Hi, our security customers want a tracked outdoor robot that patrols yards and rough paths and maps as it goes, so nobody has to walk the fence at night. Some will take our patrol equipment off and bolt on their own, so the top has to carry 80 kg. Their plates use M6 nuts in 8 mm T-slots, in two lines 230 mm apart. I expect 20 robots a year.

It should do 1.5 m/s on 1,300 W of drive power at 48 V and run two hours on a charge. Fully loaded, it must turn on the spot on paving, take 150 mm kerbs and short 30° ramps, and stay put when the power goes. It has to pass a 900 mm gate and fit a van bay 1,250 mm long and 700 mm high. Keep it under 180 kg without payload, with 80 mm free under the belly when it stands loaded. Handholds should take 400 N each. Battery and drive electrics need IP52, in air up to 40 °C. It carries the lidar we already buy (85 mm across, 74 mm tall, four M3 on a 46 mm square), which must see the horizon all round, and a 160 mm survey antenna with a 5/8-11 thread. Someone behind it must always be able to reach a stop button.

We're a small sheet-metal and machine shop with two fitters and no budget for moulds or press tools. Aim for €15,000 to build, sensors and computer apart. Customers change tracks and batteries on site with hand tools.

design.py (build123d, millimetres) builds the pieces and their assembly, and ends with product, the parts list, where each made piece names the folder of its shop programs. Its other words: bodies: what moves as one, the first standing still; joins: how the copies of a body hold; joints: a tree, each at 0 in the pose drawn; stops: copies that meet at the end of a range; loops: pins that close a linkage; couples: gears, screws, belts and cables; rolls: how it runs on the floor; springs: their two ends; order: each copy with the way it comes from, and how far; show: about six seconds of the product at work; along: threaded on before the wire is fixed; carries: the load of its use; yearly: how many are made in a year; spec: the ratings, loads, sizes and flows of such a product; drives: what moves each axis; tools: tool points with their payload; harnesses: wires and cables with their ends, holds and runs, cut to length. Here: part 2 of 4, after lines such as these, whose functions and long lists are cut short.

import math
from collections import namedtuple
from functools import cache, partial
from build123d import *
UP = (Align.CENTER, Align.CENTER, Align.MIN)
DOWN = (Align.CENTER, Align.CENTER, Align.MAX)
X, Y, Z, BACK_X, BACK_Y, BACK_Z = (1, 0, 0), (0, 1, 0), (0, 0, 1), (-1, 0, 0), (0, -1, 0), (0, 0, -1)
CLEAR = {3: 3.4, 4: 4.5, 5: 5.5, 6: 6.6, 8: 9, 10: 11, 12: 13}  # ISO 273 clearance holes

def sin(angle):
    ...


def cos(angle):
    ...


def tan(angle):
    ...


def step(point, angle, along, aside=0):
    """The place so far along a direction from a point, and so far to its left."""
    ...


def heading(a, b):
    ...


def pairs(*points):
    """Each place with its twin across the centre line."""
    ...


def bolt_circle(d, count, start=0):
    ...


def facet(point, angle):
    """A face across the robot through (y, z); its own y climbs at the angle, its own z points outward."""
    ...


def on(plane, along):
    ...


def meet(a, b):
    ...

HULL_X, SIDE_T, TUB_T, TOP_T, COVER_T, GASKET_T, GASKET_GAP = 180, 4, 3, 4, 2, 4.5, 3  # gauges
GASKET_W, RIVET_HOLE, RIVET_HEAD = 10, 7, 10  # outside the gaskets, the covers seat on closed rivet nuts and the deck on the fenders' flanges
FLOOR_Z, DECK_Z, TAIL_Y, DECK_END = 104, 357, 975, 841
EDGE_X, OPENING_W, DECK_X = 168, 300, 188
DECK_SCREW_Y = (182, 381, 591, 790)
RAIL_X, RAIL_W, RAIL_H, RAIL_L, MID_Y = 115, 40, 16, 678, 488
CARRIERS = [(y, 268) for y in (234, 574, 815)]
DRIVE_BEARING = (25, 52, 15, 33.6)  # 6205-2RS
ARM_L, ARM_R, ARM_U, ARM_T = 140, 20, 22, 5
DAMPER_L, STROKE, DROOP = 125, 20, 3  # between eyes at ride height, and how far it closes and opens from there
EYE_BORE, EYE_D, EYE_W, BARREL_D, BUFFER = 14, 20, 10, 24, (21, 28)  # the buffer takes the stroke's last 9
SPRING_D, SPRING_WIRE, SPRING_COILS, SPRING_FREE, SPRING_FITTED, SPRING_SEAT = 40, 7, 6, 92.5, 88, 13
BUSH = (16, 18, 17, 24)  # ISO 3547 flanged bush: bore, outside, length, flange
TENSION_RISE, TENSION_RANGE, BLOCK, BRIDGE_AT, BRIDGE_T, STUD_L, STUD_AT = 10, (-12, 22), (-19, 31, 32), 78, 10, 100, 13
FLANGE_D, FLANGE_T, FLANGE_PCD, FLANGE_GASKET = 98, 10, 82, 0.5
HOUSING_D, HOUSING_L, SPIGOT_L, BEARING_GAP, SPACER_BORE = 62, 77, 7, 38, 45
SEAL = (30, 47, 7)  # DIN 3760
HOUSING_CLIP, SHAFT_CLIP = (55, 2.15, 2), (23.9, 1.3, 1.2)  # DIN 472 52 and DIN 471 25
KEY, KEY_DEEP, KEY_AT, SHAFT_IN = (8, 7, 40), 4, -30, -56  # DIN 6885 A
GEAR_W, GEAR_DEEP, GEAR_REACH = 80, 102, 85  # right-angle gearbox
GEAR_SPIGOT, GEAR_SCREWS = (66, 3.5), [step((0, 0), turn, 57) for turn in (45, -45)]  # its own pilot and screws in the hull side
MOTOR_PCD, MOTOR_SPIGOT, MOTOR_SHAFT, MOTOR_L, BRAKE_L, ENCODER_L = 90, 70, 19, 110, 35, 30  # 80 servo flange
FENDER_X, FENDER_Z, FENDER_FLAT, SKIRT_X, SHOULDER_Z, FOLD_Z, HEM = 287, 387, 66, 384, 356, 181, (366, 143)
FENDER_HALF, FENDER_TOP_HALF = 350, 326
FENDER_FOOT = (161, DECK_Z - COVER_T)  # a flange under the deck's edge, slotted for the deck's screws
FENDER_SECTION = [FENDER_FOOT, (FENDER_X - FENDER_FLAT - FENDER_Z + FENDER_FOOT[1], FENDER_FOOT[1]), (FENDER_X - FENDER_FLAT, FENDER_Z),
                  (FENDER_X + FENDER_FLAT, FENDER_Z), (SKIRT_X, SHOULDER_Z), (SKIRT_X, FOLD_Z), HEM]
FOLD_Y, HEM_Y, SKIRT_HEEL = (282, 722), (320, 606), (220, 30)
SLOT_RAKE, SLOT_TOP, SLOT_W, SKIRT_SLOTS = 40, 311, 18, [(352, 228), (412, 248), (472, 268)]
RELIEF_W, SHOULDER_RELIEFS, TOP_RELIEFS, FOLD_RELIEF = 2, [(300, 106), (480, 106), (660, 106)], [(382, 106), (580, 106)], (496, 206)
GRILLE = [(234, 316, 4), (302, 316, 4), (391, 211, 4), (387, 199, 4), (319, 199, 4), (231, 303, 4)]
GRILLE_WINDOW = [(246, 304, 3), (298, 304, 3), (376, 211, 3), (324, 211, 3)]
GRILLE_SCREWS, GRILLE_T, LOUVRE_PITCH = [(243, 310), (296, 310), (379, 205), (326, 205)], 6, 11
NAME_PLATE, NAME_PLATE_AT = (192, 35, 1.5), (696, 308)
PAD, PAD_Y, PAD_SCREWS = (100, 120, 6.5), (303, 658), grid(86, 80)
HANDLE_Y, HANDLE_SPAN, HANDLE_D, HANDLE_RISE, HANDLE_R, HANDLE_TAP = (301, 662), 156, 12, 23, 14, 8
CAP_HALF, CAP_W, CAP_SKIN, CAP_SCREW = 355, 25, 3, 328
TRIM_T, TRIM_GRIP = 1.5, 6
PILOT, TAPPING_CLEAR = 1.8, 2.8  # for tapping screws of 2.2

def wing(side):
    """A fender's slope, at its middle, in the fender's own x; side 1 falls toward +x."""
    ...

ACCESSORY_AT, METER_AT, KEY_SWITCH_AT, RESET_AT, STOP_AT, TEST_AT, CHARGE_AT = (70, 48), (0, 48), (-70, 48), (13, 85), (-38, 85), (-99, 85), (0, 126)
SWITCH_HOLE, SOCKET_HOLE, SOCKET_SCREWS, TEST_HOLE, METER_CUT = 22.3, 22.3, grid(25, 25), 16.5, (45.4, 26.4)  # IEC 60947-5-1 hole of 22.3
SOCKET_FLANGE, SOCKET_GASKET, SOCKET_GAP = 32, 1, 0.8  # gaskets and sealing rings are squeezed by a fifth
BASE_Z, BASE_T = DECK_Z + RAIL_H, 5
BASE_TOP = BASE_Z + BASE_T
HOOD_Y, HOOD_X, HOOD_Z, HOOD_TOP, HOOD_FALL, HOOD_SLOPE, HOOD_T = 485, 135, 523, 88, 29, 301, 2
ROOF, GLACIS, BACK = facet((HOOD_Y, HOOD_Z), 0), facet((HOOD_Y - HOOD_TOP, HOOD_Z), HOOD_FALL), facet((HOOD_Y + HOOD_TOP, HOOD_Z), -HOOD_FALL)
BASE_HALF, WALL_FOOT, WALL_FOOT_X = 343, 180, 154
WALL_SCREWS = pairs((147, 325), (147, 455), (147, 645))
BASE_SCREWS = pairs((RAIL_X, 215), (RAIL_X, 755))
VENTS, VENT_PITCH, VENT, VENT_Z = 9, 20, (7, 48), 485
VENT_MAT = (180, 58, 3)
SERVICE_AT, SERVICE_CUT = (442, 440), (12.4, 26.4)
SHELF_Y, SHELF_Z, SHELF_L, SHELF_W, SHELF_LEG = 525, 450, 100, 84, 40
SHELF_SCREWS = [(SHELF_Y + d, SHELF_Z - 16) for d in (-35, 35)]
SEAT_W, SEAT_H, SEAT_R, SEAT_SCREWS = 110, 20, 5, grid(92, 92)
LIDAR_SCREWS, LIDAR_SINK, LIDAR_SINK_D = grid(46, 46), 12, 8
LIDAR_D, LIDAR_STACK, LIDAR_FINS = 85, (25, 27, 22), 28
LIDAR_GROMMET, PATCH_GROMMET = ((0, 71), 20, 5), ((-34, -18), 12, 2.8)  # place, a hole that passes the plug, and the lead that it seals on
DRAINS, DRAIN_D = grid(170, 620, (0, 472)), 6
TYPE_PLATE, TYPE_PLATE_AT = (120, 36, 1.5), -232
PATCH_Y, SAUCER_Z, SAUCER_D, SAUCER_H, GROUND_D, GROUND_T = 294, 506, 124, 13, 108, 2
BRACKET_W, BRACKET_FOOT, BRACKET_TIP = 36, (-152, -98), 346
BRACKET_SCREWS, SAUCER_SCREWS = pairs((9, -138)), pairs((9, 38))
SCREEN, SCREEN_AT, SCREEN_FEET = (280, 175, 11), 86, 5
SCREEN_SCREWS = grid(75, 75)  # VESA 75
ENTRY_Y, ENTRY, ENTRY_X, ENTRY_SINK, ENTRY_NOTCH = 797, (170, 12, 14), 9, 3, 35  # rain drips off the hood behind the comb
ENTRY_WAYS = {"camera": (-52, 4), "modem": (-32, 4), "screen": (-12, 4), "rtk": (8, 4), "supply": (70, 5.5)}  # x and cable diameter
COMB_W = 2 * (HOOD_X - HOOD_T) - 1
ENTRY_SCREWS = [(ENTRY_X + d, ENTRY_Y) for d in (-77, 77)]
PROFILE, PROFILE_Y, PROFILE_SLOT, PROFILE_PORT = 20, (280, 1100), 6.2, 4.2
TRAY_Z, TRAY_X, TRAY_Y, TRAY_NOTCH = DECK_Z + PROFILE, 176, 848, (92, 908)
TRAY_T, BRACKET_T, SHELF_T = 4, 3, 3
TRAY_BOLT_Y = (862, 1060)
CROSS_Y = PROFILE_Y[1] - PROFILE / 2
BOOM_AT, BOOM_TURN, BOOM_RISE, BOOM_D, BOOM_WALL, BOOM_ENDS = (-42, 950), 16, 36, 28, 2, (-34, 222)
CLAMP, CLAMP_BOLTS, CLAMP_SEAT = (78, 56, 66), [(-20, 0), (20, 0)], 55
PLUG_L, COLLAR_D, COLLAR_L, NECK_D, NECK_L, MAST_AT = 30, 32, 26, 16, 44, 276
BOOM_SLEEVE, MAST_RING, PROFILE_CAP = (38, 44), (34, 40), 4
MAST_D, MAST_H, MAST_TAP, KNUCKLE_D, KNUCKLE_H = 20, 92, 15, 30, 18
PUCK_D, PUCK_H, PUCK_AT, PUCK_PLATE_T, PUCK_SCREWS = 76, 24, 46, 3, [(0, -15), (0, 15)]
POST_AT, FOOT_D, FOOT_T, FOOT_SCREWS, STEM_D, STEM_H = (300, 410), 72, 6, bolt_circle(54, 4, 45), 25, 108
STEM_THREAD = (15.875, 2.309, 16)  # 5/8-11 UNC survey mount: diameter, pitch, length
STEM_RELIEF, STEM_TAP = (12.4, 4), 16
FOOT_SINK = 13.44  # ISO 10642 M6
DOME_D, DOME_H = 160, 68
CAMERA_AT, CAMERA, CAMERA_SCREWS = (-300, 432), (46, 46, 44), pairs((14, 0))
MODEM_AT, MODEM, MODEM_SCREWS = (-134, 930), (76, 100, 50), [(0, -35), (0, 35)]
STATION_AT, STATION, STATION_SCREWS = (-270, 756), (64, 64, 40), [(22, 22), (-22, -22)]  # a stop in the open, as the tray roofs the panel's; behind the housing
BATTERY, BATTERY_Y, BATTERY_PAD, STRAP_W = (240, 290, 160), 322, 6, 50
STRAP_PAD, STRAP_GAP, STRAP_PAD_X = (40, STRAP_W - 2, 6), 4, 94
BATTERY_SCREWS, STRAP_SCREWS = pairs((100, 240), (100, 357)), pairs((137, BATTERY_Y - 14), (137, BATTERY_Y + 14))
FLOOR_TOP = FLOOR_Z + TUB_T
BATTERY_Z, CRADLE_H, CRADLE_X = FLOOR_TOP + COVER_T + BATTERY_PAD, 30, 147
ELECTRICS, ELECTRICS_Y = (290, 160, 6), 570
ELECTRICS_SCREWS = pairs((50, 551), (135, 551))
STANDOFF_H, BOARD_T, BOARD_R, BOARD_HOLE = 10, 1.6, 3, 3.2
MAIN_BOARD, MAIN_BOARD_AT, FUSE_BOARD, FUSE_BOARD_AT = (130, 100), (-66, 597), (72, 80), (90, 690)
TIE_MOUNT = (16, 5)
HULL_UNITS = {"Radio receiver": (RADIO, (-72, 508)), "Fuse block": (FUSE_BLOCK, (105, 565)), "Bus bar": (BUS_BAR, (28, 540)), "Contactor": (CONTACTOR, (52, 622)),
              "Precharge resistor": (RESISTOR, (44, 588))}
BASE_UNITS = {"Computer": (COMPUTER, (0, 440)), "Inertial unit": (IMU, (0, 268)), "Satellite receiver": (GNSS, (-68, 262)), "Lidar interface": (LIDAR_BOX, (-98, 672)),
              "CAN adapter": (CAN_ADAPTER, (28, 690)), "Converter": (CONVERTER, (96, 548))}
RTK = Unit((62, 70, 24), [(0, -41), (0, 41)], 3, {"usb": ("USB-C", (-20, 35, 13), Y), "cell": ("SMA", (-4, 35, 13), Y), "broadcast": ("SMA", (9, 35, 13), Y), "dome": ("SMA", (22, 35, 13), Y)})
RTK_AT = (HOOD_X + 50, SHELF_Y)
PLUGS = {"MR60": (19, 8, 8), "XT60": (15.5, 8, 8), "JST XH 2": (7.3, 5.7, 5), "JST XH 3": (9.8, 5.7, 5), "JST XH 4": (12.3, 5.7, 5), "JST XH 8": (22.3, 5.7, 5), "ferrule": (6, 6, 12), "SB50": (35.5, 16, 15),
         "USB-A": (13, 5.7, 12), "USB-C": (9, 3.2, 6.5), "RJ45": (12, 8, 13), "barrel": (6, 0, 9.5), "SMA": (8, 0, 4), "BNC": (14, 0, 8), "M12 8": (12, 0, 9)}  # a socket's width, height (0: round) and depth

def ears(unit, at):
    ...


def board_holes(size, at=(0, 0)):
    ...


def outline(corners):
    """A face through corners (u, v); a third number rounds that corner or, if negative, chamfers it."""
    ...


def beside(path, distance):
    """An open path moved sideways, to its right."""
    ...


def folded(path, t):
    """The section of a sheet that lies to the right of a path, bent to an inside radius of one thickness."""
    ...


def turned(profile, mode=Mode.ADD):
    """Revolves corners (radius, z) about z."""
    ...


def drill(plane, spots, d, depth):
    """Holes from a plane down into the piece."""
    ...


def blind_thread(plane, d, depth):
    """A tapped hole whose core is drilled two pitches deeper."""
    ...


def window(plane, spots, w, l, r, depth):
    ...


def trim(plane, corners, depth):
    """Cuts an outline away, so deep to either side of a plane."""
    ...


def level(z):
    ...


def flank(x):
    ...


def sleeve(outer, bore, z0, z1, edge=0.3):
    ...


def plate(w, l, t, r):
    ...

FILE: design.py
# ---------------------------------------------------------------- Fenders; the left one is drawn, about its own centre line
SECTION = [(x - FENDER_X, z) for x, z in FENDER_SECTION]
SKIRT = flank(SKIRT_X - FENDER_X)
FLAP_LEAN, FLAP_L = -90 - heading(*SECTION[-2:]), math.dist(*SECTION[-2:])
FLAP = Plane((SKIRT_X - FENDER_X, 0, FOLD_Z), x_dir=(0, 1, 0), z_dir=(cos(FLAP_LEAN), 0, -sin(FLAP_LEAN)))
FRONT_Y, REAR_Y = MID_Y - FENDER_HALF, MID_Y + FENDER_HALF
WING_HALF = (FENDER_Z - SHOULDER_Z) / 2 / sin(45)


def fender(spots, d):
    """spots: the holes for what the integrator stands on this fender."""
    with BuildPart() as sheet:
        with BuildSketch(Plane.XZ.offset(-MID_Y)):
            add(folded(SECTION, COVER_T))
        extrude(amount=FENDER_HALF, both=True)
        for end in (1, -1):
            short, full = MID_Y + end * FENDER_TOP_HALF, MID_Y + end * FENDER_HALF
            trim(level(FENDER_Z), [(-FENDER_FLAT, short), (FENDER_FLAT, short), (FENDER_FLAT, full), (-FENDER_FLAT, full)], 4)
            for side in (1, -1):
                trim(wing(side), [(side * u, y) for u, y in ((-WING_HALF - 4, short), (2 - WING_HALF, short), (WING_HALF - 2, full), (-WING_HALF - 4, full))], 4)
        trim(SKIRT, [(FRONT_Y, SHOULDER_Z - 3), (FOLD_Y[0], FOLD_Z + 1), (FOLD_Y[0], HEM[1] - 5), (FRONT_Y, HEM[1] - 5)], 25)
        trim(SKIRT, [(REAR_Y + 5, 300), (REAR_Y, 300), (REAR_Y, *SKIRT_HEEL), (FOLD_Y[1], FOLD_Z + 1), (FOLD_Y[1], HEM[1] - 5), (REAR_Y + 5, HEM[1] - 5)], 25)
        for fold, hem in zip(FOLD_Y, HEM_Y):
            trim(FLAP, [(fold, -1), (hem, -FLAP_L), (fold, -FLAP_L)], 4)
        for y, foot in SKIRT_SLOTS:
            run = (SLOT_TOP - foot) * tan(SLOT_RAKE)
            trim(SKIRT, [(y, SLOT_TOP, 1), (y + SLOT_W, SLOT_TOP, 1), (y + SLOT_W + run, foot, 1), (y + run, foot, 1)], COVER_T)
        trim(SKIRT, GRILLE_WINDOW, COVER_T)
        for corner, slots in ((2, TOP_RELIEFS), (3, TOP_RELIEFS), (4, SHOULDER_RELIEFS), (5, [FOLD_RELIEF])):  # relief slots take out the whole bend
            before, after = heading(*SECTION[corner - 1:corner + 1]), heading(*SECTION[corner:corner + 2])
            reach = 2 * COVER_T * tan((before - after) / 2) + RELIEF_W / 4
            wedge = [step(SECTION[corner], way, along, aside) for way, along, aside in ((before, -reach, 2), (after, reach, 2), (after, reach, -3), (before, -reach, -3))]
            for y, length in slots:
                trim(Plane.XZ.offset(-y), wedge, length / 2)
        drill(SKIRT, CARRIERS, CLEAR[6], COVER_T)
        drill(SKIRT, GRILLE_SCREWS, TAPPING_CLEAR, COVER_T)
        drill(level(FENDER_Z), [(u, y + v) for y in PAD_Y for u, v in PAD_SCREWS], TAPPING_CLEAR, COVER_T)
        drill(level(FENDER_Z), spots, d, COVER_T)
        drill(wing(1), [(0, y + end * HANDLE_SPAN / 2) for y in HANDLE_Y for end in (1, -1)], CLEAR[5], COVER_T)
        for side in (1, -1):
            drill(wing(side), [(0, MID_Y + end * CAP_SCREW) for end in (1, -1)], CLINCH[4][0], COVER_T)
        with BuildSketch(level(FENDER_FOOT[1])):
            with Locations(*[(SECTION[0][0], y) for y in DECK_SCREW_Y]):
                SlotCenterToCenter(2 * (EDGE_X - FENDER_FOOT[0]), CLEAR[5] + 0.3)
        extrude(amount=-COVER_T, mode=Mode.SUBTRACT)
    return sheet.part


@cache
def make_left_fender():
    return fender([(POST_AT[0] - FENDER_X + u, POST_AT[1] + v) for u, v in FOOT_SCREWS], CLINCH[5][0])


def make_right_fender():
    spots = [(-x - u - FENDER_X, y + v) for (x, y), screws in ((CAMERA_AT, CAMERA_SCREWS), (STATION_AT, STATION_SCREWS)) for u, v in screws]
    return mirror(fender(spots, CLEAR[4]), Plane.YZ)


def make_fender_cap():
    """It closes a fender's end; y runs outward from the fender's middle."""
    low, high = DECK_Z + 1, FENDER_Z + CAP_SKIN
    flat, nose = FENDER_FLAT + CAP_SKIN * tan(22.5), CAP_HALF - CAP_W

    def roof(half, top):
        return outline([(-half - top + low, low), (half + top - low, low), (half, top, 3), (-half, top, 3)])

    with BuildPart() as room:
        with BuildSketch(Plane.XZ.offset(-CAP_HALF)):
            add(roof(FENDER_FLAT, FENDER_Z))
        extrude(amount=3 * CAP_W)
        trim(Plane.YZ, [(CAP_HALF - 4, low), (nose - 3, high), (CAP_HALF + 1, high), (CAP_HALF + 1, low)], 110)
    with BuildPart() as cap:
        with BuildSketch(Plane.XZ.offset(-CAP_HALF)):
            add(roof(flat, high))
        extrude(amount=2 * CAP_W)
        with BuildSketch(Plane.YZ):
            add(outline([(CAP_HALF, low), (nose, high), (nose - CAP_W, high), (nose - 3, low)]))
        extrude(amount=SKIRT_X - FENDER_X + 1, both=True, mode=Mode.INTERSECT)
        add(room.part, mode=Mode.SUBTRACT)
        trim(Plane.XZ.offset(-CAP_HALF), [(-56, low - 1), (56, low - 1), (42, low + 11), (-42, low + 11)], CAP_W)
        for side in (1, -1):
            drill(wing(side).offset(CAP_SKIN), [(0, CAP_SCREW)], CLEAR[4], CAP_SKIN)
    return cap.part


def make_fender_pad():
    w, l, h = PAD
    with BuildPart() as pad:
        with BuildSketch():
            add(outline([(w / 2, l / 2, -12), (-w / 2, l / 2, -12), (-w / 2, -l / 2, -12), (w / 2, -l / 2, -12)]))
        extrude(amount=h)
        chamfer(pad.edges().group_by(Axis.Z)[-1], 3)
        window(level(h), [(0, 13 * i) for i in range(-3, 4)], w - 26, 7, 2, 3)
        drill(level(h - 1.2), PAD_SCREWS, PILOT, h)
    return pad.part


def make_handle():
    half = HANDLE_SPAN / 2
    with BuildPart() as handle:
        with BuildLine(Plane.YZ):
            FilletPolyline((-half, 0), (-half, HANDLE_RISE), (half, HANDLE_RISE), (half, 0), radius=HANDLE_R)
        with BuildSketch():
            with Locations((0, -half)):
                Circle(HANDLE_D / 2)
        sweep()
        for y in (-half, half):
            blind_thread(Plane((0, y, 0), z_dir=BACK_Z), 5, HANDLE_TAP)
    return handle.part


def make_left_grille():
    middle = [sum(c[i] for c in GRILLE_WINDOW) / 4 for i in (0, 1)]
    with BuildPart() as grille:
        with BuildSketch(Plane.YZ):
            add(outline(GRILLE))
        extrude(amount=GRILLE_T)
        chamfer(grille.edges().group_by(Axis.X)[-1], 1.5)
        with BuildSketch(Plane.YZ):
            with Locations(Location(middle, SLOT_RAKE - 90)):
                with GridLocations(LOUVRE_PITCH, 0, 12, 1):
                    Rectangle(LOUVRE_PITCH - 5, 80)
            add(outline(GRILLE_WINDOW), mode=Mode.INTERSECT)
        extrude(amount=GRILLE_T, mode=Mode.SUBTRACT)
        drill(flank(GRILLE_T - 1), GRILLE_SCREWS, PILOT, GRILLE_T)
    return grille.part


def make_right_grille():
    return mirror(make_left_grille(), Plane.YZ)


def make_name_plate():
    return plate(*NAME_PLATE, 3)


def make_left_edge_trim():
    """A red U-profile, pushed on and glued along the skirt's free edge."""
    edge = [(FRONT_Y + 6, SHOULDER_Z - 10), (HEM_Y[0] - 3, HEM[1]), (HEM_Y[1], HEM[1]), (REAR_Y - 15, SKIRT_HEEL[0] - 5), (REAR_Y, SKIRT_HEEL[0] + 14), (REAR_Y, SHOULDER_Z - 8)]
    lower = [*SECTION[-3:-1], step(SECTION[-1], heading(*SECTION[-2:]), 5)]
    with BuildPart() as strip:
        with BuildSketch(Plane.XZ.offset(-MID_Y)):
            add(outline(beside(lower, -TRIM_T)[0] + beside(lower, COVER_T + TRIM_T)[0][::-1]))
        extrude(amount=CAP_HALF, both=True)
        with BuildSketch(SKIRT):
            add(outline(beside(edge, 2.5)[0] + beside(edge, -TRIM_GRIP)[0][::-1]))
        extrude(amount=30, both=True, mode=Mode.INTERSECT)
        add(make_left_fender(), mode=Mode.SUBTRACT)
    return strip.part


def make_right_edge_trim():
    return mirror(make_left_edge_trim(), Plane.YZ)


# ---------------------------------------------------------------- Inside the hull
def make_battery_tray():
    wall, top = BATTERY[0] / 2 + 1, FLOOR_TOP + CRADLE_H
    with BuildPart() as tray:
        with BuildSketch(Plane.XZ.offset(-BATTERY_Y)):
            add(folded([(-CRADLE_X, top), (-wall, top), (-wall, FLOOR_TOP + COVER_T), (wall, FLOOR_TOP + COVER_T), (wall, top), (CRADLE_X, top)], COVER_T))
        extrude(amount=BATTERY[1] / 2 - 10, both=True)
        front, rear = BATTERY_Y - BATTERY[1] / 2 - 1, BATTERY_Y + BATTERY[1] / 2 + 1
        with BuildSketch(Plane.YZ):
            add(folded([(front, top - 8), (front, FLOOR_TOP + COVER_T), (rear, FLOOR_TOP + COVER_T), (rear, top - 8)], COVER_T))
        extrude(amount=40, both=True)
        drill(level(FLOOR_TOP + COVER_T), BATTERY_SCREWS, CLINCH[5][0], COVER_T)
        drill(level(top), STRAP_SCREWS, CLINCH[5][0], COVER_T)
    return tray.part


def make_battery_pad():
    with BuildPart() as pad:
        add(plate(BATTERY[0] - 10, BATTERY[1] - 24, BATTERY_PAD, 5))
        drill(level(BATTERY_PAD), [(x, y - BATTERY_Y) for x, y in BATTERY_SCREWS], 14, BATTERY_PAD)
    return pad.part


def make_battery_strap():
    wall, foot, top = BATTERY[0] / 2 + 1 + COVER_T, FLOOR_TOP + CRADLE_H + COVER_T, BATTERY_Z + BATTERY[2] + STRAP_GAP + COVER_T
    with BuildPart() as strap:
        with BuildSketch(Plane.XZ.offset(-BATTERY_Y)):
            add(folded([(-CRADLE_X, foot), (-wall, foot), (-wall, top), (wall, top), (wall, foot), (CRADLE_X, foot)], COVER_T))
        extrude(amount=STRAP_W / 2, both=True)
        drill(level(foot), STRAP_SCREWS, CLEAR[5], COVER_T)
    return strap.part


def make_strap_pad():
    """The strap squeezes it by a third, and so takes up the battery's tolerance."""
    return plate(*STRAP_PAD, 3)


def make_electrics_plate():
    w, l, t = ELECTRICS
    with BuildPart() as carrier:
        with Locations((0, ELECTRICS_Y)):
            add(plate(w, l, t, 8))
        drill(level(t), ELECTRICS_SCREWS, 5, t)
        drill(level(t), board_holes(MAIN_BOARD, MAIN_BOARD_AT), 3, t)
        for unit, at in HULL_UNITS.values():
            drill(level(t), ears(unit, at), unit.screw, t)
    return carrier.part


def board(size):
    with BuildPart() as bare:
        add(plate(*size, BOARD_T, BOARD_R))
        drill(level(BOARD_T), board_holes(size), BOARD_HOLE, BOARD_T)
    return bare.part


def make_main_board():
    return board(MAIN_BOARD)


def make_fuse_board():
    return board(FUSE_BOARD)


# ---------------------------------------------------------------- Patrol equipment
def make_base_plate():
    half = [(HOOD_X, -BASE_HALF, 4), (HOOD_X, -WALL_FOOT - 4, 4), (WALL_FOOT_X + 1, -WALL_FOOT - 4, 4), (WALL_FOOT_X + 1, WALL_FOOT + 4, 4), (HOOD_X, WALL_FOOT + 4, 4), (HOOD_X, BASE_HALF, 4)]
    with BuildPart() as base:
        with BuildSketch():
            add(outline([(side * x, HOOD_Y + side * y, r) for side in (1, -1) for x, y, r in half]))
        extrude(amount=BASE_T)
        top = level(BASE_T)
        drill(top, BASE_SCREWS, CLEAR[6], BASE_T)
        drill(top, DRAINS, DRAIN_D, BASE_T)
        drill(top, WALL_SCREWS + ENTRY_SCREWS, 4, BASE_T)
        drill(top, board_holes(FUSE_BOARD, FUSE_BOARD_AT), 3, BASE_T)
        for unit, at in BASE_UNITS.values():
            drill(top, ears(unit, at), unit.screw, BASE_T)
    return base.part


def make_hood():
    with BuildPart() as hood:
        with BuildSketch(Plane.YZ):
            add(folded([on(GLACIS, -HOOD_SLOPE), on(GLACIS, 0), on(BACK, 0), on(BACK, HOOD_SLOPE)], HOOD_T))
        extrude(amount=HOOD_X, both=True)
        drill(ROOF, SEAT_SCREWS, CLEAR[5], HOOD_T)
        drill(ROOF, [LIDAR_GROMMET[0]], LIDAR_GROMMET[1], HOOD_T)
        drill(GLACIS, [PATCH_GROMMET[0]], PATCH_GROMMET[1], HOOD_T)
        drill(GLACIS, BRACKET_SCREWS, CLINCH[4][0], HOOD_T)
        drill(BACK, [(x, SCREEN_AT + y) for x, y in SCREEN_SCREWS], CLEAR[4], HOOD_T)
        window(BACK, [(ENTRY_X, HOOD_SLOPE)], ENTRY[0] + 2, 2 * ENTRY_NOTCH, 3, HOOD_T)  # the cables' way in
    return hood.part


def hood_wall(left):
    """The left wall, with its foot folded outward; the right one lacks the socket's and the shelf's holes."""
    under = [plane.offset(-HOOD_T) for plane in (GLACIS, ROOF, BACK)]
    tips = [meet(slope, facet((0, BASE_TOP + 2), 0)) for slope in under[::2]]
    face, bend = flank(HOOD_X), BASE_TOP + 3 * HOOD_T
    with BuildPart() as wall:
        with BuildSketch(face):
            add(outline([(tips[0][0], BASE_TOP), tips[0], (*meet(*under[:2]), HOOD_T), (*meet(*under[1:]), HOOD_T), tips[1], (tips[1][0], BASE_TOP)]))
            with Locations((HOOD_Y, BASE_TOP)):
                Rectangle(2 * (WALL_FOOT + HOOD_T), 2 * (bend - BASE_TOP), mode=Mode.SUBTRACT)
        extrude(amount=HOOD_T, dir=BACK_X)
        with BuildSketch(Plane.XZ.offset(-HOOD_Y)):
            add(folded([(HOOD_X, bend + 2), (HOOD_X, BASE_TOP + HOOD_T), (WALL_FOOT_X, BASE_TOP + HOOD_T)], HOOD_T))
        extrude(amount=WALL_FOOT, both=True)
        drill(level(BASE_TOP + HOOD_T), WALL_SCREWS[::2], CLEAR[4], HOOD_T)
        window(face, [(HOOD_Y + VENT_PITCH * (i - VENTS // 2), VENT_Z) for i in range(VENTS)], *VENT, 1, HOOD_T)
        if left:
            window(face, [SERVICE_AT], *SERVICE_CUT, 0, HOOD_T)
            drill(face, SHELF_SCREWS, CLINCH[4][0], HOOD_T)
    return wall.part


def make_left_wall():
    return hood_wall(True)


def make_right_wall():
    return mirror(hood_wall(False), Plane.YZ)


def make_vent_mat():
    """Open-cell foam behind the vents lets air pass and stops rain and dust"""
    return plate(*VENT_MAT, 6)


def make_receiver_shelf():
    with BuildPart() as shelf:
        with BuildSketch(Plane.XZ.offset(-SHELF_Y)):
            add(folded([(HOOD_X, SHELF_Z - SHELF_LEG), (HOOD_X, SHELF_Z), (HOOD_X + SHELF_W, SHELF_Z)], SHELF_T))
        extrude(amount=SHELF_L / 2, both=True)
        fillet(shelf.edges().filter_by(Axis.Z).group_by(Axis.X)[-1], 5)
        drill(flank(HOOD_X + SHELF_T), SHELF_SCREWS, CLEAR[4], SHELF_T)
        drill(level(SHELF_Z), ears(RTK, RTK_AT), CLINCH[3][0], SHELF_T)
    return shelf.part


def make_lidar_seat():
    with BuildPart() as seat:
        add(plate(SEAT_W, SEAT_W, SEAT_H, SEAT_R))
        chamfer(seat.edges().group_by(Axis.Z)[-1], 1)
        drill(level(SEAT_H), SEAT_SCREWS, 5, SEAT_H)
        drill(level(SEAT_H), LIDAR_SCREWS, CLEAR[3], SEAT_H)
        drill(level(LIDAR_SINK), LIDAR_SCREWS, LIDAR_SINK_D, LIDAR_SINK)
    return seat.part


def make_type_plate():
    return plate(*TYPE_PLATE, 2)


def make_antenna_bracket():
    foot = GLACIS.offset(BRACKET_T)
    heel = on(foot, BRACKET_FOOT[1])
    with BuildPart() as bracket:
        with BuildSketch(Plane.YZ):
            add(folded([on(foot, BRACKET_FOOT[0]), heel, (heel[0], SAUCER_Z), (BRACKET_TIP, SAUCER_Z)], BRACKET_T))
        extrude(amount=BRACKET_W / 2, both=True)
        drill(foot, BRACKET_SCREWS, CLEAR[4], BRACKET_T)
        drill(level(SAUCER_Z), [(x, PATCH_Y + y) for x, y in SAUCER_SCREWS], CLINCH[4][0], BRACKET_T)
    return bracket.part


def make_antenna_saucer():
    floor, rim = SAUCER_H - GROUND_T, GROUND_D / 2 + 0.3
    with BuildPart() as saucer:
        turned([(0, 0), (SAUCER_D / 2, 0, 3), (SAUCER_D / 2, SAUCER_H, 3), (rim, SAUCER_H), (rim, floor), (rim - 5, floor), (rim - 5, 4), (0, 4)])
        drill(level(4), SAUCER_SCREWS, CLEAR[4], 4)
    return saucer.part


def make_ground_plate():
    with BuildPart() as ground:
        Cylinder(GROUND_D / 2, GROUND_T, align=UP)
    return ground.part


def make_cable_comb():
    """It dams the housing from wall to wall and holds the cables that leave it; its bed of silicone and their wraps of rubber tape are left out"""
    _, l, h = ENTRY
    with BuildPart() as comb:
        with Locations((0, ENTRY_Y)):
            add(plate(COMB_W, l, h, 1))
        with BuildSketch(Plane.XZ.offset(-ENTRY_Y)):
            for x, d in ENTRY_WAYS.values():
                with Locations((x, 0)):
                    SlotOverall(2 * d + 0.4, d + 0.2, rotation=90)
        extrude(amount=l, both=True, mode=Mode.SUBTRACT)
        drill(level(h), ENTRY_SCREWS, CLEAR[4], h)
        drill(level(h), ENTRY_SCREWS, 8.5, ENTRY_SINK)
    return comb.part


def make_antenna_foot():
    with BuildPart() as foot:
        turned([(FOOT_SINK / 2, 0), (FOOT_D / 2, 0), (FOOT_D / 2, FOOT_T), (CLEAR[6] / 2, FOOT_T), (CLEAR[6] / 2, (FOOT_SINK - CLEAR[6]) / 2)])
        drill(level(FOOT_T), FOOT_SCREWS, CLEAR[5], FOOT_T)
    return foot.part


def make_antenna_post():
    (d, _, length), neck, start = STEM_THREAD, STEM_RELIEF[0] / 2, STEM_H + STEM_RELIEF[1]
    with BuildPart() as post:
        turned([(0, 0), (STEM_D / 2, 0, -0.5), (STEM_D / 2, STEM_H, -0.5), (neck, STEM_H), (neck, start), (d / 2, start), (d / 2, STEM_H + length, -1.5), (0, STEM_H + length)])
        blind_thread(-Plane.XY, 6, STEM_TAP)
    return post.part


def profile_bar(length):
    """20 x 20 with four grooves of 6, along y."""
    face, lip = PROFILE / 2, PROFILE_SLOT / 2
    groove = [(lip, face + 1), (lip, face - 1.8), (5.5, face - 1.8, 0.4), (5.5, 6.6, 0.4), (2.9, 4, 0.4)]
    with BuildPart() as bar:
        with BuildSketch(Plane.XZ):
            RectangleRounded(PROFILE, PROFILE, 1.5)
            Circle(PROFILE_PORT / 2, mode=Mode.SUBTRACT)
            with PolarLocations(0, 4):
                add(outline(groove + [(-c[0], *c[1:]) for c in groove[::-1]]), mode=Mode.SUBTRACT)
        extrude(amount=length, dir=Y)
    return bar.part


SIDE_PROFILE_L, CROSS_PROFILE_L, PORT_TAP = PROFILE_Y[1] - PROFILE_Y[0], 2 * EDGE_X - PROFILE, 13
PROFILE_HOLES = [y - PROFILE_Y[0] for y in DECK_SCREW_Y[1:] + TRAY_BOLT_Y]


def make_side_profile():
    with BuildPart() as bar:
        add(profile_bar(SIDE_PROFILE_L))
        drill(level(PROFILE / 2), [(0, y) for y in PROFILE_HOLES], CLEAR[5], PROFILE)
        drill(flank(PROFILE / 2), [(CROSS_Y - PROFILE_Y[0], 0)], CLEAR[5], PROFILE)
    return bar.part


def make_cross_profile():
    with BuildPart() as bar:
        add(profile_bar(CROSS_PROFILE_L))
        for y in (0, CROSS_PROFILE_L - PORT_TAP):
            drill(Plane.XZ.offset(-y), [(0, 0)], 5, PORT_TAP)
    return bar.part


def make_profile_cap():
    with BuildPart() as cap:
        add(plate(PROFILE, PROFILE, PROFILE_CAP, 1.5))
        chamfer(cap.edges().group_by(Axis.Z)[-1], 1)
        turned([(0, 0), (0, -5), (PROFILE_PORT / 2 - 0.1, -5, -0.5), (PROFILE_PORT / 2 - 0.1, 0)])  # a peg, glued into the profile's port
    return cap.part


def make_tail_tray():
    """The notch leaves the key and the accessory plug in reach"""
    half = [(*TRAY_NOTCH, 10), (TRAY_NOTCH[0], TRAY_Y, 4), (TRAY_X, TRAY_Y, 4), (TRAY_X, PROFILE_Y[1], 4)]
    with BuildPart() as tray:
        with BuildSketch():
            add(outline(half + [(-x, y, r) for x, y, r in half[::-1]]))
            with Locations((ACCESSORY_AT[0], TRAY_NOTCH[1])):
                SlotOverall(84, 2 * (TRAY_NOTCH[0] - ACCESSORY_AT[0]), rotation=90, mode=Mode.SUBTRACT)
        extrude(amount=TRAY_T)
        drill(level(TRAY_T), pairs(*[(EDGE_X, y) for y in TRAY_BOLT_Y]), CLEAR[5], TRAY_T)
        drill(level(TRAY_T), [step(BOOM_AT, BOOM_TURN, *bolt) for bolt in CLAMP_BOLTS], CLEAR[6], TRAY_T)
        drill(level(TRAY_T), [(MODEM_AT[0] + x, MODEM_AT[1] + y) for x, y in MODEM_SCREWS], CLEAR[4], TRAY_T)
    return tray.part


def make_boom_socket():
    l, w, h = CLAMP
    with BuildPart() as socket:
        with BuildSketch(Plane.XZ):
            add(outline([(-l / 2, 0), (l / 2, 0), (l / 2, h - 12, 6), (l / 2 - 22, h, 14), (-l / 2, h, 22)]))
        extrude(amount=w / 2, both=True)
        drill(flank(l / 2), [(0, BOOM_RISE)], BOOM_D + 0.5, l / 2 - BOOM_ENDS[0])
        drill(level(h), CLAMP_BOLTS, CLEAR[6], h)
        drill(level(h), CLAMP_BOLTS, 13, h - CLAMP_SEAT)
    return socket.part


BOOM_PIN = BOOM_ENDS[1] - PLUG_L / 2

def make_boom_tube():
    with BuildPart() as tube:
        with BuildSketch(flank(BOOM_ENDS[0])):
            Circle(BOOM_D / 2)
            Circle(BOOM_D / 2 - BOOM_WALL, mode=Mode.SUBTRACT)
        extrude(amount=BOOM_ENDS[1] - BOOM_ENDS[0])
        drill(level(BOOM_D / 2), CLAMP_BOLTS, CLEAR[6], BOOM_D)
        drill(level(BOOM_D / 2), [(BOOM_PIN, 0)], CLEAR[5], BOOM_D / 2)
    return tube.part


def make_boom_sleeve():
    d, length = BOOM_SLEEVE
    with BuildPart() as cuff:
        turned([(BOOM_D / 2 + 0.25, -length, -0.5), (d / 2, -length, -3), (d / 2, 0, -1), (BOOM_D / 2 + 0.25, 0, -0.5)])
        drill(flank(d / 2), [(0, -PLUG_L / 2)], CLEAR[5], d / 2)
    return cuff.part


def make_boom_end():
    plug, neck = BOOM_D / 2 - BOOM_WALL - 0.15, NECK_D / 2 - 0.1
    with BuildPart() as end:
        turned([(0, -PLUG_L), (plug, -PLUG_L, -1), (plug, 0), (COLLAR_D / 2, 0, -1), (COLLAR_D / 2, COLLAR_L, -3), (neck, COLLAR_L), (neck, COLLAR_L + NECK_L, -1), (0, COLLAR_L + NECK_L)])
        drill(flank(BOOM_D / 2), [(0, -PLUG_L / 2)], 5, BOOM_D)
    return end.part


def make_mast():
    with BuildPart() as mast:
        turned([(0, -KNUCKLE_H), (KNUCKLE_D / 2, -KNUCKLE_H, -4), (KNUCKLE_D / 2, KNUCKLE_H), (MAST_D / 2, KNUCKLE_H), (MAST_D / 2, MAST_RING[0]), (KNUCKLE_D / 2, MAST_RING[0]),
                (KNUCKLE_D / 2, MAST_RING[1], -1), (MAST_D / 2, MAST_RING[1]), (MAST_D / 2, MAST_H, -0.5), (0, MAST_H)])
        drill(flank(KNUCKLE_D / 2), [(0, 0)], NECK_D, KNUCKLE_D)
        drill(level(0), [(0, 0)], 6, KNUCKLE_H)  # set screw
        blind_thread(level(MAST_H), 6, MAST_TAP)
    return mast.part


def make_puck_plate():
    with BuildPart() as carrier:
        with BuildSketch():
            add(outline([(-16, -16, 10), (PUCK_AT + 16, -25, 10), (PUCK_AT + 16, 25, 10), (-16, 16, 10)]))
        extrude(amount=PUCK_PLATE_T)
        drill(level(PUCK_PLATE_T), [(0, 0)], CLEAR[6], PUCK_PLATE_T)
        drill(level(PUCK_PLATE_T), [(PUCK_AT, 0)], 11, PUCK_PLATE_T)
        drill(level(PUCK_PLATE_T), [(PUCK_AT + x, y) for x, y in PUCK_SCREWS], CLEAR[4], PUCK_PLATE_T)
    return carrier.part


# ---------------------------------------------------------------- Standard parts
BUTTON = {3: (5.7, 1.65, 2), 4: (7.6, 2.2, 2.5), 5: (9.5, 2.75, 3), 6: (10.5, 3.3, 4), 10: (17.5, 5.5, 6)}  # ISO 7380: head, height, key
CAP = {5: (8.5, 4), 6: (10, 5), 8: (13, 6)}  # ISO 4762: head, key
SUNK = {5: (11.2, 3), 6: (13.44, 4)}  # ISO 10642: head, key
NUT = {5: (8, 4.7, 6.2), 6: (10, 5.2, 7), 8: (13, 6.8, 9.2), 12: (18, 10.8, 14.4)}  # ISO 4032 and 7040: flats, height, with insert
CLINCH = {3: (4.2, 6.3, 1.5), 4: (5.4, 7.9, 2), 5: (6.4, 8.7, 2)}  # hole, body, height
BLIND_CLINCH = {3: (3.8, 9.6, 5.3), 5: (6, 11.2, 7.1)}  # barrel, whole length, thread
RIVET_NUT, RIVET_HEADS = (6.8, 16), {"Long": GASKET_GAP - COVER_T, "Spacer": GASKET_GAP}  # M5: where its thread begins and ends under the head, once set; the head's height
WASHER = {6: (6.4, 12), 8: (8.4, 16)}  # ISO 7089: bore, outside
WASHER_T = 1.6


def hexagon(z, flats, height, mode=Mode.ADD):
    with BuildSketch(level(z)) as section:
        RegularPolygon(flats / 2, 6, major_radius=False)
    extrude(section.sketch, amount=height, mode=mode)


def shank(d, length):
    return [(0, -length), (d / 2, -length, -min(0.6, 0.12 * d)), (d / 2, 0)]


def make_button_screw(d, length):
    head, high, key = BUTTON[d]
    with BuildPart() as screw:
        turned([*shank(d, length), (head / 2, 0), (head / 2, 0.15 * high), (0.42 * head, 0.55 * high), (0.24 * head, high), (0, high)])
        hexagon(high, key, -0.6 * high, Mode.SUBTRACT)
    return screw.part


def make_cap_screw(d, length):
    head, key = CAP[d]
    with BuildPart() as screw:
        turned([*shank(d, length), (head / 2, 0), (head / 2, d, -0.1 * d), (0, d)])
        hexagon(d, key, -0.55 * d, Mode.SUBTRACT)
    return screw.part


def make_countersunk_screw(d, length):
    head, key = SUNK[d]
    with BuildPart() as screw:
        turned([*shank(d, length)[:2], (d / 2, (d - head) / 2), (head / 2, 0), (0, 0)])
        hexagon(0, key, -0.43 * d, Mode.SUBTRACT)
    return screw.part


def make_set_screw(d, length):
    with BuildPart() as screw:
        turned([*shank(d, length), (0, 0)])
        hexagon(0, d / 2, -d / 2, Mode.SUBTRACT)
    return screw.part


def make_tapping_screw():
    with BuildPart() as screw:
        turned([(0, -6.5), (0.2, -6.5), (1.1, -4.7), (1.1, 0), (2.1, 0), (2.1, 1.8, -0.7), (0, 1.8)])
        for w, l in ((2, 0.5), (0.5, 2)):
            window(level(1.8), [(0, 0)], w, l, 0, 1)
    return screw.part


def make_flange_bolt():
    with BuildPart() as bolt:
        turned([*shank(10, 25), (11.15, 0), (11.15, 1.5), (7.4, 3.1), (0, 3.1)])
        hexagon(0, 15, 9.2)
    return bolt.part


def make_nut(d, locking=True):
    flats, high, tall = NUT[d]
    with BuildPart() as nut:
        hexagon(0, flats, high)
        if locking:
            turned([(0, high), (0.47 * flats, high), (0.4 * flats, tall), (0, tall)])
        drill(level(tall), [(0, 0)], d, tall)
    return nut.part


def make_clinch_nut(d):
    hole, body, high = CLINCH[d]
    with BuildPart() as nut:
        turned([(d / 2, -0.9), (hole / 2, -0.9), (hole / 2, 0), (body / 2, 0), (body / 2, high), (d / 2, high)])
    return nut.part


def make_blind_clinch_nut(d):
    (hole, body, _), (barrel, length, deep) = CLINCH[d], BLIND_CLINCH[d]
    with BuildPart() as nut:
        turned([(d / 2, -0.9), (hole / 2, -0.9), (hole / 2, 0), (body / 2, 0), (body / 2, 2), (barrel / 2, 2), (barrel / 2, length - 0.9), (0, length - 0.9), (0, deep - 0.9), (d / 2, deep - 0.9)])
    return nut.part


def make_rivet_nut(head):
    """As set, without the collar that folds out behind the sheet"""
    neck, end = RIVET_NUT
    with BuildPart() as nut:
        turned([(2.8, head), (RIVET_HEAD / 2, head), (RIVET_HEAD / 2, 0), (RIVET_HOLE / 2, 0), (RIVET_HOLE / 2, -end - 1, -0.6), (0, -end - 1), (0, -end), (2.5, -end), (2.5, -neck), (2.8, -neck)])
    return nut.part


def make_washer(bore, outside, t):
    return sleeve(outside, bore, 0, t, 0)


def make_tension_stud():
    with BuildPart() as stud:
        Cylinder(6, STUD_L, align=DOWN)
    return stud.part


def make_standoff():
    with BuildPart() as post:
        hexagon(0, 5.5, STANDOFF_H)
        Cylinder(1.5, 4.5, align=DOWN)
        drill(level(STANDOFF_H), [(0, 0)], 3, 7)
    return post.part


def make_slot_nut():
    half = [(4.35, -6.4), (6.75, -4), (6.75, 0), (3.9, 0), (3.9, 1.2)]
    with BuildPart() as nut:
        with BuildSketch(Plane.XZ.offset(8)):
            add(outline(half + [(-x, z) for x, z in half[::-1]]))
        extrude(amount=22, dir=Y)
        drill(level(1.2), [(0, 0)], 6, 8)
    return nut.part


def make_inner_ring(bearing):
    bore, _, width, ring = bearing
    return sleeve(ring, bore, 0, width)


def make_outer_ring(bearing):
    _, outside, width, ring = bearing
    with BuildPart() as race:
        turned([(ring / 2 + 0.05, 0), (outside / 2, 0, -0.3), (outside / 2, width, -0.3), (ring / 2 + 0.05, width)])
    return race.part


def make_bore_circlip(clip, width, lug, gap):
    outer = clip[0] / 2
    eyes = pairs((gap / 2 + 2.5, -math.sqrt((outer - lug / 2) ** 2 - (gap / 2 + 2.5) ** 2)))
    with BuildPart() as ring:
        with BuildSketch():
            Circle(outer)
            with Locations((0, -0.2 * width)):
                Circle(outer - 0.8 * width, mode=Mode.SUBTRACT)
            with Locations(*eyes):
                Circle(lug / 2 - 0.1)
                Circle(1.25, mode=Mode.SUBTRACT)
            Rectangle(gap, 2 * outer, align=(Align.CENTER, Align.MAX), mode=Mode.SUBTRACT)
        extrude(amount=clip[2])
    return ring.part


def make_shaft_circlip():
    inner = SHAFT_CLIP[0] / 2
    with BuildPart() as ring:
        with BuildSketch():
            with Locations((0, 0.6)):
                Circle(inner + 2.4)
            with Locations(*pairs((4.1, -13.5))):
                Circle(2.2)
                Circle(1, mode=Mode.SUBTRACT)
            Circle(inner, mode=Mode.SUBTRACT)
            Rectangle(4.2, 2 * inner, align=(Align.CENTER, Align.MAX), mode=Mode.SUBTRACT)
        extrude(amount=SHAFT_CLIP[2])
    return ring.part


def make_pivot_bush():
    bore, outside, length, flange = BUSH
    with BuildPart() as bush:
        turned([(bore / 2, 1 - length), (outside / 2, 1 - length, -0.3), (outside / 2, 0), (flange / 2, 0), (flange / 2, 1), (bore / 2, 1, -0.5)])
    return bush.part


def make_shaft_seal():
    r, outer, w = SEAL[0] / 2, SEAL[1] / 2, SEAL[2]
    with BuildPart() as seal:
        turned([(r, 0.3), (r + 1.6, 0), (outer, 0, -0.5), (outer, w, -0.5), (outer - 2.3, w), (outer - 2.3, 2), (r + 2.4, 2), (r + 2.4, w - 0.4), (r + 1.6, w - 0.4), (r, 5), (r + 1.4, 1.8), (r, 0.7)])
    return seal.part


def make_shaft_key():
    with BuildPart() as key:
        with BuildSketch():
            SlotOverall(KEY[2], KEY[0])
        extrude(amount=KEY[1])
        chamfer(key.edges().group_by(Axis.Z)[0] + key.edges().group_by(Axis.Z)[-1], 0.3)
    return key.part


def make_tie_mount():
    w, h = TIE_MOUNT
    with BuildPart() as saddle:
        add(plate(w, w, 1.5, 2))
        Box(7, 9, h, align=UP)
        window(flank(w / 2), [(0, 2.5)], 5, 2, 0, w)
    return saddle.part


def make_grommet(hole, bore):
    r, rim = hole / 2, hole / 2 + 2.5
    with BuildPart() as grommet:
        turned([(bore / 2, 2), (rim, 2, -0.8), (rim, 0), (r, 0), (r, -HOOD_T), (rim, -HOOD_T), (rim, -HOOD_T - 2, -0.8), (bore / 2, -HOOD_T - 2)])
    return grommet.part


# ---------------------------------------------------------------- Bought units
PISTON_Z, PISTON_H, BARREL = 62, 6, (56, 113)


def make_damper_body():
    """z runs up from the lower eye."""
    with BuildPart() as body:
        turned([(5.05, BARREL[0]), (BARREL_D / 2, BARREL[0], -1), (BARREL_D / 2, BARREL[1], -1), (4.8, BARREL[1]), (4.8, DAMPER_L - 8), (0, DAMPER_L - 8),
                (0, PISTON_Z + PISTON_H + STROKE), (9.05, PISTON_Z + PISTON_H + STROKE), (9.05, PISTON_Z - DROOP), (5.05, PISTON_Z - DROOP)])
        with Locations((0, 0, DAMPER_L)):
            Cylinder(EYE_D / 2, EYE_W, rotation=(0, 90, 0))
        drill(flank(EYE_W), [(0, DAMPER_L)], EYE_BORE, 2 * EYE_W)
    return body.part


def make_damper_rod():
    with BuildPart() as rod:
        turned([(0, 7.5), (6, 7.5), (6, 9.2), (SPRING_D / 2, 9.5), (SPRING_D / 2, SPRING_SEAT), (12.5, SPRING_SEAT), (12.5, SPRING_SEAT + 4, -1), (5, SPRING_SEAT + 4),
                (5, PISTON_Z), (9, PISTON_Z), (9, PISTON_Z + PISTON_H), (0, PISTON_Z + PISTON_H)])
        Cylinder(EYE_D / 2, 2 * ARM_U - 1, rotation=(0, 90, 0))
        drill(flank(ARM_U), [(0, 0)], EYE_BORE, 2 * ARM_U)
    return rod.part


def make_bump_buffer():
    d, high = BUFFER
    return sleeve(d, 10, SPRING_SEAT + 4, SPRING_SEAT + 4 + high, 1)


def make_gearbox_case():
    """The output points along z from the mounting face; the motor lies along x."""
    with BuildPart() as case:
        for z, high in ((-14, 14), (-GEAR_DEEP - GEAR_W / 2, GEAR_W)):
            with Locations((0, 0, z)):
                add(plate(GEAR_W, GEAR_W, high, 20))
        Cylinder(GEAR_W / 2 - 1, GEAR_DEEP, align=DOWN)
        with BuildSketch(flank(0)):
            with Locations((0, -GEAR_DEEP)):
                Circle(GEAR_W / 2 - 6)
        extrude(amount=GEAR_REACH)
        with BuildSketch(flank(GEAR_REACH)):
            with Locations((0, -GEAR_DEEP)):
                RectangleRounded(GEAR_W, GEAR_W, 4)
        extrude(amount=-16)
        with BuildSketch():
            for spot in GEAR_SCREWS:
                SlotCenterPoint((spot[0] / 2, spot[1] / 2), spot, 15)
        extrude(amount=-14)
        add(sleeve(GEAR_SPIGOT[0], HOUSING_D + 0.05, -1, GEAR_SPIGOT[1], 0.5))
        drill(level(0), GEAR_SCREWS, 6, 14)
        drill(level(0), [(0, 0)], HOUSING_D + 0.05, 4)
        drill(level(0), [(0, 0)], 40.1, GEAR_DEEP + 20)
        drill(level(-19.9), [(0, 0)], 62.1, 12.2)
        drill(level(0), bolt_circle(FLANGE_PCD, 4, 45), 8, 14)
        drill(flank(GEAR_REACH), [(0, -GEAR_DEEP)], MOTOR_SPIGOT + 0.05, 4)
        drill(flank(GEAR_REACH), [(0, -GEAR_DEEP)], 32.1, GEAR_REACH)
        drill(flank(GEAR_REACH - 19.9), [(0, -GEAR_DEEP)], 52.1, 12.2)
        drill(flank(GEAR_REACH), [(u, v - GEAR_DEEP) for u, v in bolt_circle(MOTOR_PCD, 4, 45)], 6, 16)
    return case.part


def make_gearbox_output():
    with BuildPart() as hollow:
        turned([(0, -GEAR_DEEP - 19.9), (20, -GEAR_DEEP - 19.9), (20, -32), (31, -32), (31, -20), (20, -20), (20, -4.5),
                (DRIVE_BEARING[0] / 2, -4.5, -0.5), (DRIVE_BEARING[0] / 2, SHAFT_IN), (0, SHAFT_IN)])
        window(level(0), [(7.9, 0)], 15.8, KEY[0], 0, -SHAFT_IN)  # DIN 6885 keyway
    return hollow.part


def make_gearbox_input():
    """z runs into the gearbox from the motor's face."""
    with BuildPart() as hub:
        turned([(MOTOR_SHAFT / 2, 5), (16, 5), (16, 20), (26, 20), (26, 32), (16, 32), (16, GEAR_REACH - 21), (0, GEAR_REACH - 21), (0, 36), (MOTOR_SHAFT / 2, 36)])
        window(level(36), [(6.15, 0)], 12.3, 6, 0, 36)
    return hub.part


MOTOR_SOCKETS = {"phases": ("MR60", (GEAR_W / 2, 0, -45), X), "brake": ("JST XH 2", (GEAR_W / 2, 0, -MOTOR_L - 10), X), "encoder": ("JST XH 8", (GEAR_W / 2, 0, -MOTOR_L - BRAKE_L - 8), X)}


def row_of(out):
    return Y if out[0] else X


def socket(plug, at, out):
    """The mouth for a plug, or the stud for a ring terminal."""
    face = Plane(at, x_dir=row_of(out), z_dir=out)
    if plug.startswith("ring"):
        with Locations((*at[:2], at[2] - 2)):
            Cylinder(int(plug[-1]) / 2, 9, align=UP)
    elif plug in PLUGS:
        w, h, deep = PLUGS[plug]
        window(face, [(0, 0)], w, h, 0, deep) if h else drill(face, [(0, 0)], w, deep)
        with Locations(face):
            if not h:
                Cylinder(w / 3, deep, align=DOWN)
            elif plug == "SB50":
                Box(w, 2, deep, align=DOWN)  # the ledge with its two flat contacts


def motor_section(top, length):
    with BuildSketch(level(top)) as section:
        add(outline([(x, y, -17) for x, y in bolt_circle(GEAR_W / sin(45), 4, 45)]))
        with Locations(*bolt_circle(MOTOR_PCD, 4, 45)):
            Circle(6.5, mode=Mode.SUBTRACT)  # room for the screws and their driver
    extrude(section.sketch, amount=-length)


def make_motor_stator():
    with BuildPart() as stator:
        motor_section(0, MOTOR_L)
        with Locations((0, 0, -8)):
            add(plate(GEAR_W, GEAR_W, 8, 4))
        Cylinder(MOTOR_SPIGOT / 2, 3, align=UP)
        turned([(0, 3), (MOTOR_SHAFT / 2 + 0.05, 3), (MOTOR_SHAFT / 2 + 0.05, -19.9), (21.5, -19.9), (21.5, -95.1), (7.05, -95.1), (7.05, -MOTOR_L), (0, -MOTOR_L)], Mode.SUBTRACT)
        drill(level(0), bolt_circle(MOTOR_PCD, 4, 45), CLEAR[6], 8)
        socket(*MOTOR_SOCKETS["phases"])
    return stator.part


def make_motor_rotor():
    """Keyed shaft, magnets, brake disc and code disc."""
    brake, code = -MOTOR_L - 6, -MOTOR_L - BRAKE_L - 12
    with BuildPart() as rotor:
        turned([(0, 35), (MOTOR_SHAFT / 2, 35, -0.5), (MOTOR_SHAFT / 2, -20), (21, -20), (21, -95), (7, -95), (7, brake + 4), (27, brake + 4), (27, brake), (7, brake),
                (7, code + 2), (18, code + 2), (18, code), (0, code)])
        with Locations((9, 0, 20)):
            Box(6, 6, 25)
    return rotor.part


def make_motor_brake():
    with BuildPart() as brake:
        motor_section(-MOTOR_L, BRAKE_L)
        drill(level(-MOTOR_L), [(0, 0)], 56, 6.3)
        drill(level(-MOTOR_L), [(0, 0)], 16, BRAKE_L)
        socket(*MOTOR_SOCKETS["brake"])
    return brake.part


def make_motor_encoder():
    with BuildPart() as encoder:
        motor_section(-MOTOR_L - BRAKE_L, ENCODER_L)
        drill(level(-MOTOR_L - BRAKE_L), [(0, 0)], 44, ENCODER_L - 8)
        socket(*MOTOR_SOCKETS["encoder"])
    return encoder.part


def make_unit(unit, fins=0):
    w, l, h = unit.size
    with BuildPart() as case:
        add(plate(w, l, h, 3))
        with BuildSketch():
            with Locations(*unit.ears):
                RectangleRounded(14, 14, 3)
        extrude(amount=2)
        drill(level(2), unit.ears, CLEAR[unit.screw], 2)
        if fins:
            window(level(h), [(0, side * (l / 2 - 7 - 7 * i)) for i in range(fins) for side in (1, -1)], w, 4, 0, 5)
        for mouth in unit.sockets.values():
            socket(*mouth)
    return case.part


BATTERY_SOCKETS = {"power": ("SB50", (60, BATTERY[1] / 2 - 40, BATTERY[2]), Z), "charge": ("XT60", (-8, BATTERY[1] / 2, BATTERY[2] - 14), Y)}


def make_battery():
    with BuildPart() as pack:
        Box(*BATTERY, align=UP)
        chamfer(pack.edges(), 3)
        for mouth in BATTERY_SOCKETS.values():
            socket(*mouth)
    return pack.part


PANEL_DEEP = 36  # contacts end so far behind the panel's face


def make_switch_body(collar, high):
    """A panel switch on an M22 barrel, with a pocket for what the hand moves."""
    with BuildPart() as body:
        turned([(0, -PANEL_DEEP), (10, -PANEL_DEEP), (10, -14), (11, -14), (11, 0), (collar / 2, 0), (collar / 2, high, -1), (9.15, high), (9.15, high - 8), (0, high - 8)])
    return body.part


def make_stop_head():
    with BuildPart() as head:
        turned([(0, 8), (9, 8), (9, 20), (15, 20, 1.5), (15, 36, 9), (0, 36)])
    return head.part


STATION_LEAD, LOOP_PLUG = (12, STATION[1] / 2 + 14, STATION[2] / 2), (-26, 0, 30)  # where the lead leaves box and plug


def make_stop_station():
    """A sealed box with the button's collar on top and a gland behind."""
    w, l, h = STATION
    with BuildPart() as box:
        add(plate(w, l, h, 6))
        fillet(box.edges().group_by(Axis.Z)[-1], 3)
        turned([(0, h), (14.75, h), (14.75, h + 11, -1), (9.15, h + 11), (9.15, h + 3), (0, h + 3)])
        with Locations(Plane(STATION_LEAD, z_dir=Y)):
            Cylinder(7.5, 14, align=DOWN)
        drill(level(8), STATION_SCREWS, 4, 8)
    return box.part


def make_loop_socket():
    with BuildPart() as port:
        turned([(0, -14), (8, -14), (8, 0), (10, 0), (10, 3), (7.5, 3), (7.5, 10), (6, 10, -0.5), (6, 1), (0, 1)])
    return port.part


def make_loop_plug():
    with BuildPart() as plug:
        turned([(0, 2), (6, 2, -0.5), (6, 10), (7.5, 10), (7.5, 20, -0.5), (6.5, 20), (6.5, 37, 3), (0, 37)])
        with Locations(Plane(LOOP_PLUG, z_dir=X)):
            Cylinder(4.5, -LOOP_PLUG[0], align=UP)
    return plug.part


def make_switch_key():
    with BuildPart() as lock:
        turned([(0, 1.1), (9, 1.1), (9, 10.5, -0.6), (0, 10.5)])
        with BuildSketch(Plane.YZ):
            with Locations((0, 16)):
                Rectangle(8, 14)
            with Locations((0, 31)):
                RectangleRounded(22, 20, 7)
            with Locations((0, 36)):
                Circle(2.5, mode=Mode.SUBTRACT)
        extrude(amount=1, both=True)
    return lock.part


def make_reset_button():
    with BuildPart() as button:
        turned([(0, -PANEL_DEEP), (10, -PANEL_DEEP), (10, -14), (11, -14), (11, 0), (12.5, 0), (12.5, 2.5, -1), (8.5, 2.5), (8.5, 1.5), (8, 1.5), (8, 3.5, -0.5), (0, 3.5)])
    return button.part


def make_panel_nut(d):
    with BuildPart() as nut:
        hexagon(0, d + 3, 4)
        drill(level(4), [(0, 0)], d, 4)
    return nut.part


def make_flange_socket(capped):
    """A keyed shell with four contacts in a square flange."""
    with BuildPart() as shell:
        add(plate(SOCKET_FLANGE, SOCKET_FLANGE, 3, 3.5))
        turned([(0, -16), (10.5, -16), (10.5, 0), (11, 0), (11, 14), (8.5, 14), (8.5, 6), (0, 6)])
        drill(level(6), bolt_circle(8.5, 4), 1.6, 8)
        drill(level(3), SOCKET_SCREWS, CLEAR[3], 3)
        window(level(14), [(0, 10)], 3, 4, 0, 6)
        if capped:
            turned([(0, 12), (11, 12), (11, 7), (13, 7), (13, 20, -1.5), (0, 20)])
    return shell.part


PLUG_TOP = 50


def make_accessory_plug():
    with BuildPart() as plug:
        turned([(0, 6), (8.4, 6), (8.4, 14), (11, 14), (11, 5), (13.5, 5), (13.5, 20, -1), (10, 20), (10, 38), (6, PLUG_TOP), (0, PLUG_TOP)])
    return plug.part


def make_test_port():
    with BuildPart() as port:
        turned([(0, -14), (8, -14), (8, 0), (10, 0), (10, 2), (9, 2), (9, 15, -1), (0, 15)])
    return port.part


def make_radio_aerial():
    with BuildPart() as aerial:
        turned([(0, -12), (8, -12), (8, 0), (15, 0), (15, 12, 6), (0, 12)])
    return aerial.part


def make_snap_in(cut, deep):
    """A bezel on a body whose two barbs catch behind a sheet of 2."""
    w, l = cut[0] - 0.4, cut[1] - 0.4
    with BuildPart() as case:
        add(plate(w + 3, l + 3, 2, 1))
        Box(w, l, deep, align=DOWN)
        with BuildSketch(Plane.XZ):
            for side in (1, -1):
                add(outline([(side * (w / 2 - 1), -COVER_T), (side * (w / 2 + 0.6), -COVER_T), (side * (w / 2 - 1), -12)]))
        extrude(amount=3, both=True)
        window(level(-0.5), pairs((w / 2 - 1.6, 0)), 1.2, l, 0, 13)  # the barbs' walls give
        window(level(2), [(0, 0)], w - 6, l - 12, 0, 1)
    return case.part


def make_service_socket():
    with BuildPart() as port:
        add(make_snap_in(SERVICE_CUT, 20))
        add(plate(SERVICE_CUT[0] + 1, SERVICE_CUT[1] + 1, 4, 2))
    return port.part


def finned(z0, z1, root):
    """Radial cooling fins on the lidar."""
    with BuildSketch(level(z0)) as gaps:
        with PolarLocations((root + LIDAR_D / 2 + 2) / 2, LIDAR_FINS, 180 / LIDAR_FINS):
            Rectangle(LIDAR_D / 2 + 2 - root, 4.5)
    extrude(gaps.sketch, amount=z1 - z0, mode=Mode.SUBTRACT)


def make_lidar_base():
    with BuildPart() as base:
        Cylinder(LIDAR_D / 2, LIDAR_STACK[0], align=UP)
        finned(4, LIDAR_STACK[0] - 2, 37)
        drill(level(7), LIDAR_SCREWS, 3, 7)
    return base.part


def make_lidar_window():
    with BuildPart() as band:
        Cone(LIDAR_D / 2 - 1.5, LIDAR_D / 2 - 3, LIDAR_STACK[1], align=UP)
    return band.part


def make_lidar_cap():
    with BuildPart() as cap:
        turned([(0, 0), (LIDAR_D / 2, 0), (LIDAR_D / 2, LIDAR_STACK[2], -2), (0, LIDAR_STACK[2])])
        finned(7, LIDAR_STACK[2], 24)
    return cap.part


def make_patch_antenna():
    with BuildPart() as patch:
        add(plate(46, 46, 26, 7))
        fillet(patch.edges().group_by(Axis.Z)[-1], 3)
    return patch.part


def make_survey_antenna():
    r, waist = DOME_D / 2, 42
    with BuildPart() as dome:
        with BuildSketch(Plane.XZ):
            with BuildLine():
                Polyline((0, DOME_H), (0, 0), (r - 22, 0))
                RadiusArc((r - 22, 0), (r - 8, 11), -15)
                Polyline((r - 8, 11), (r - 2, waist - 4), (r, waist - 4), (r, waist))
                Spline((r, waist), (r - 24, DOME_H - 8), (0, DOME_H), tangents=((-0.2, 1), (-1, 0)))
            make_face()
        revolve(axis=Axis.Z)
        drill(level(STEM_THREAD[2] + 3), [(0, 0)], STEM_THREAD[0], STEM_THREAD[2] + 3)
        socket(*DOME_SOCKET)
    return dome.part


def make_whip_antenna():
    with BuildPart() as whip:
        turned([(0, 0), (15, 0), (15, 7), (6, 20), (4, 34), (1.5, 36), (1.5, 60), (3, 61), (3, 82), (1.5, 83), (1.5, 112), (3, 113), (3, 120, -1), (0, 120)])
    return whip.part


def make_puck_antenna():
    with BuildPart() as puck:
        turned([(0, 0), (PUCK_D / 2, 0, 3), (PUCK_D / 2, PUCK_H, 17), (0, PUCK_H)])
        drill(level(8), PUCK_SCREWS, 4, 8)
    return puck.part
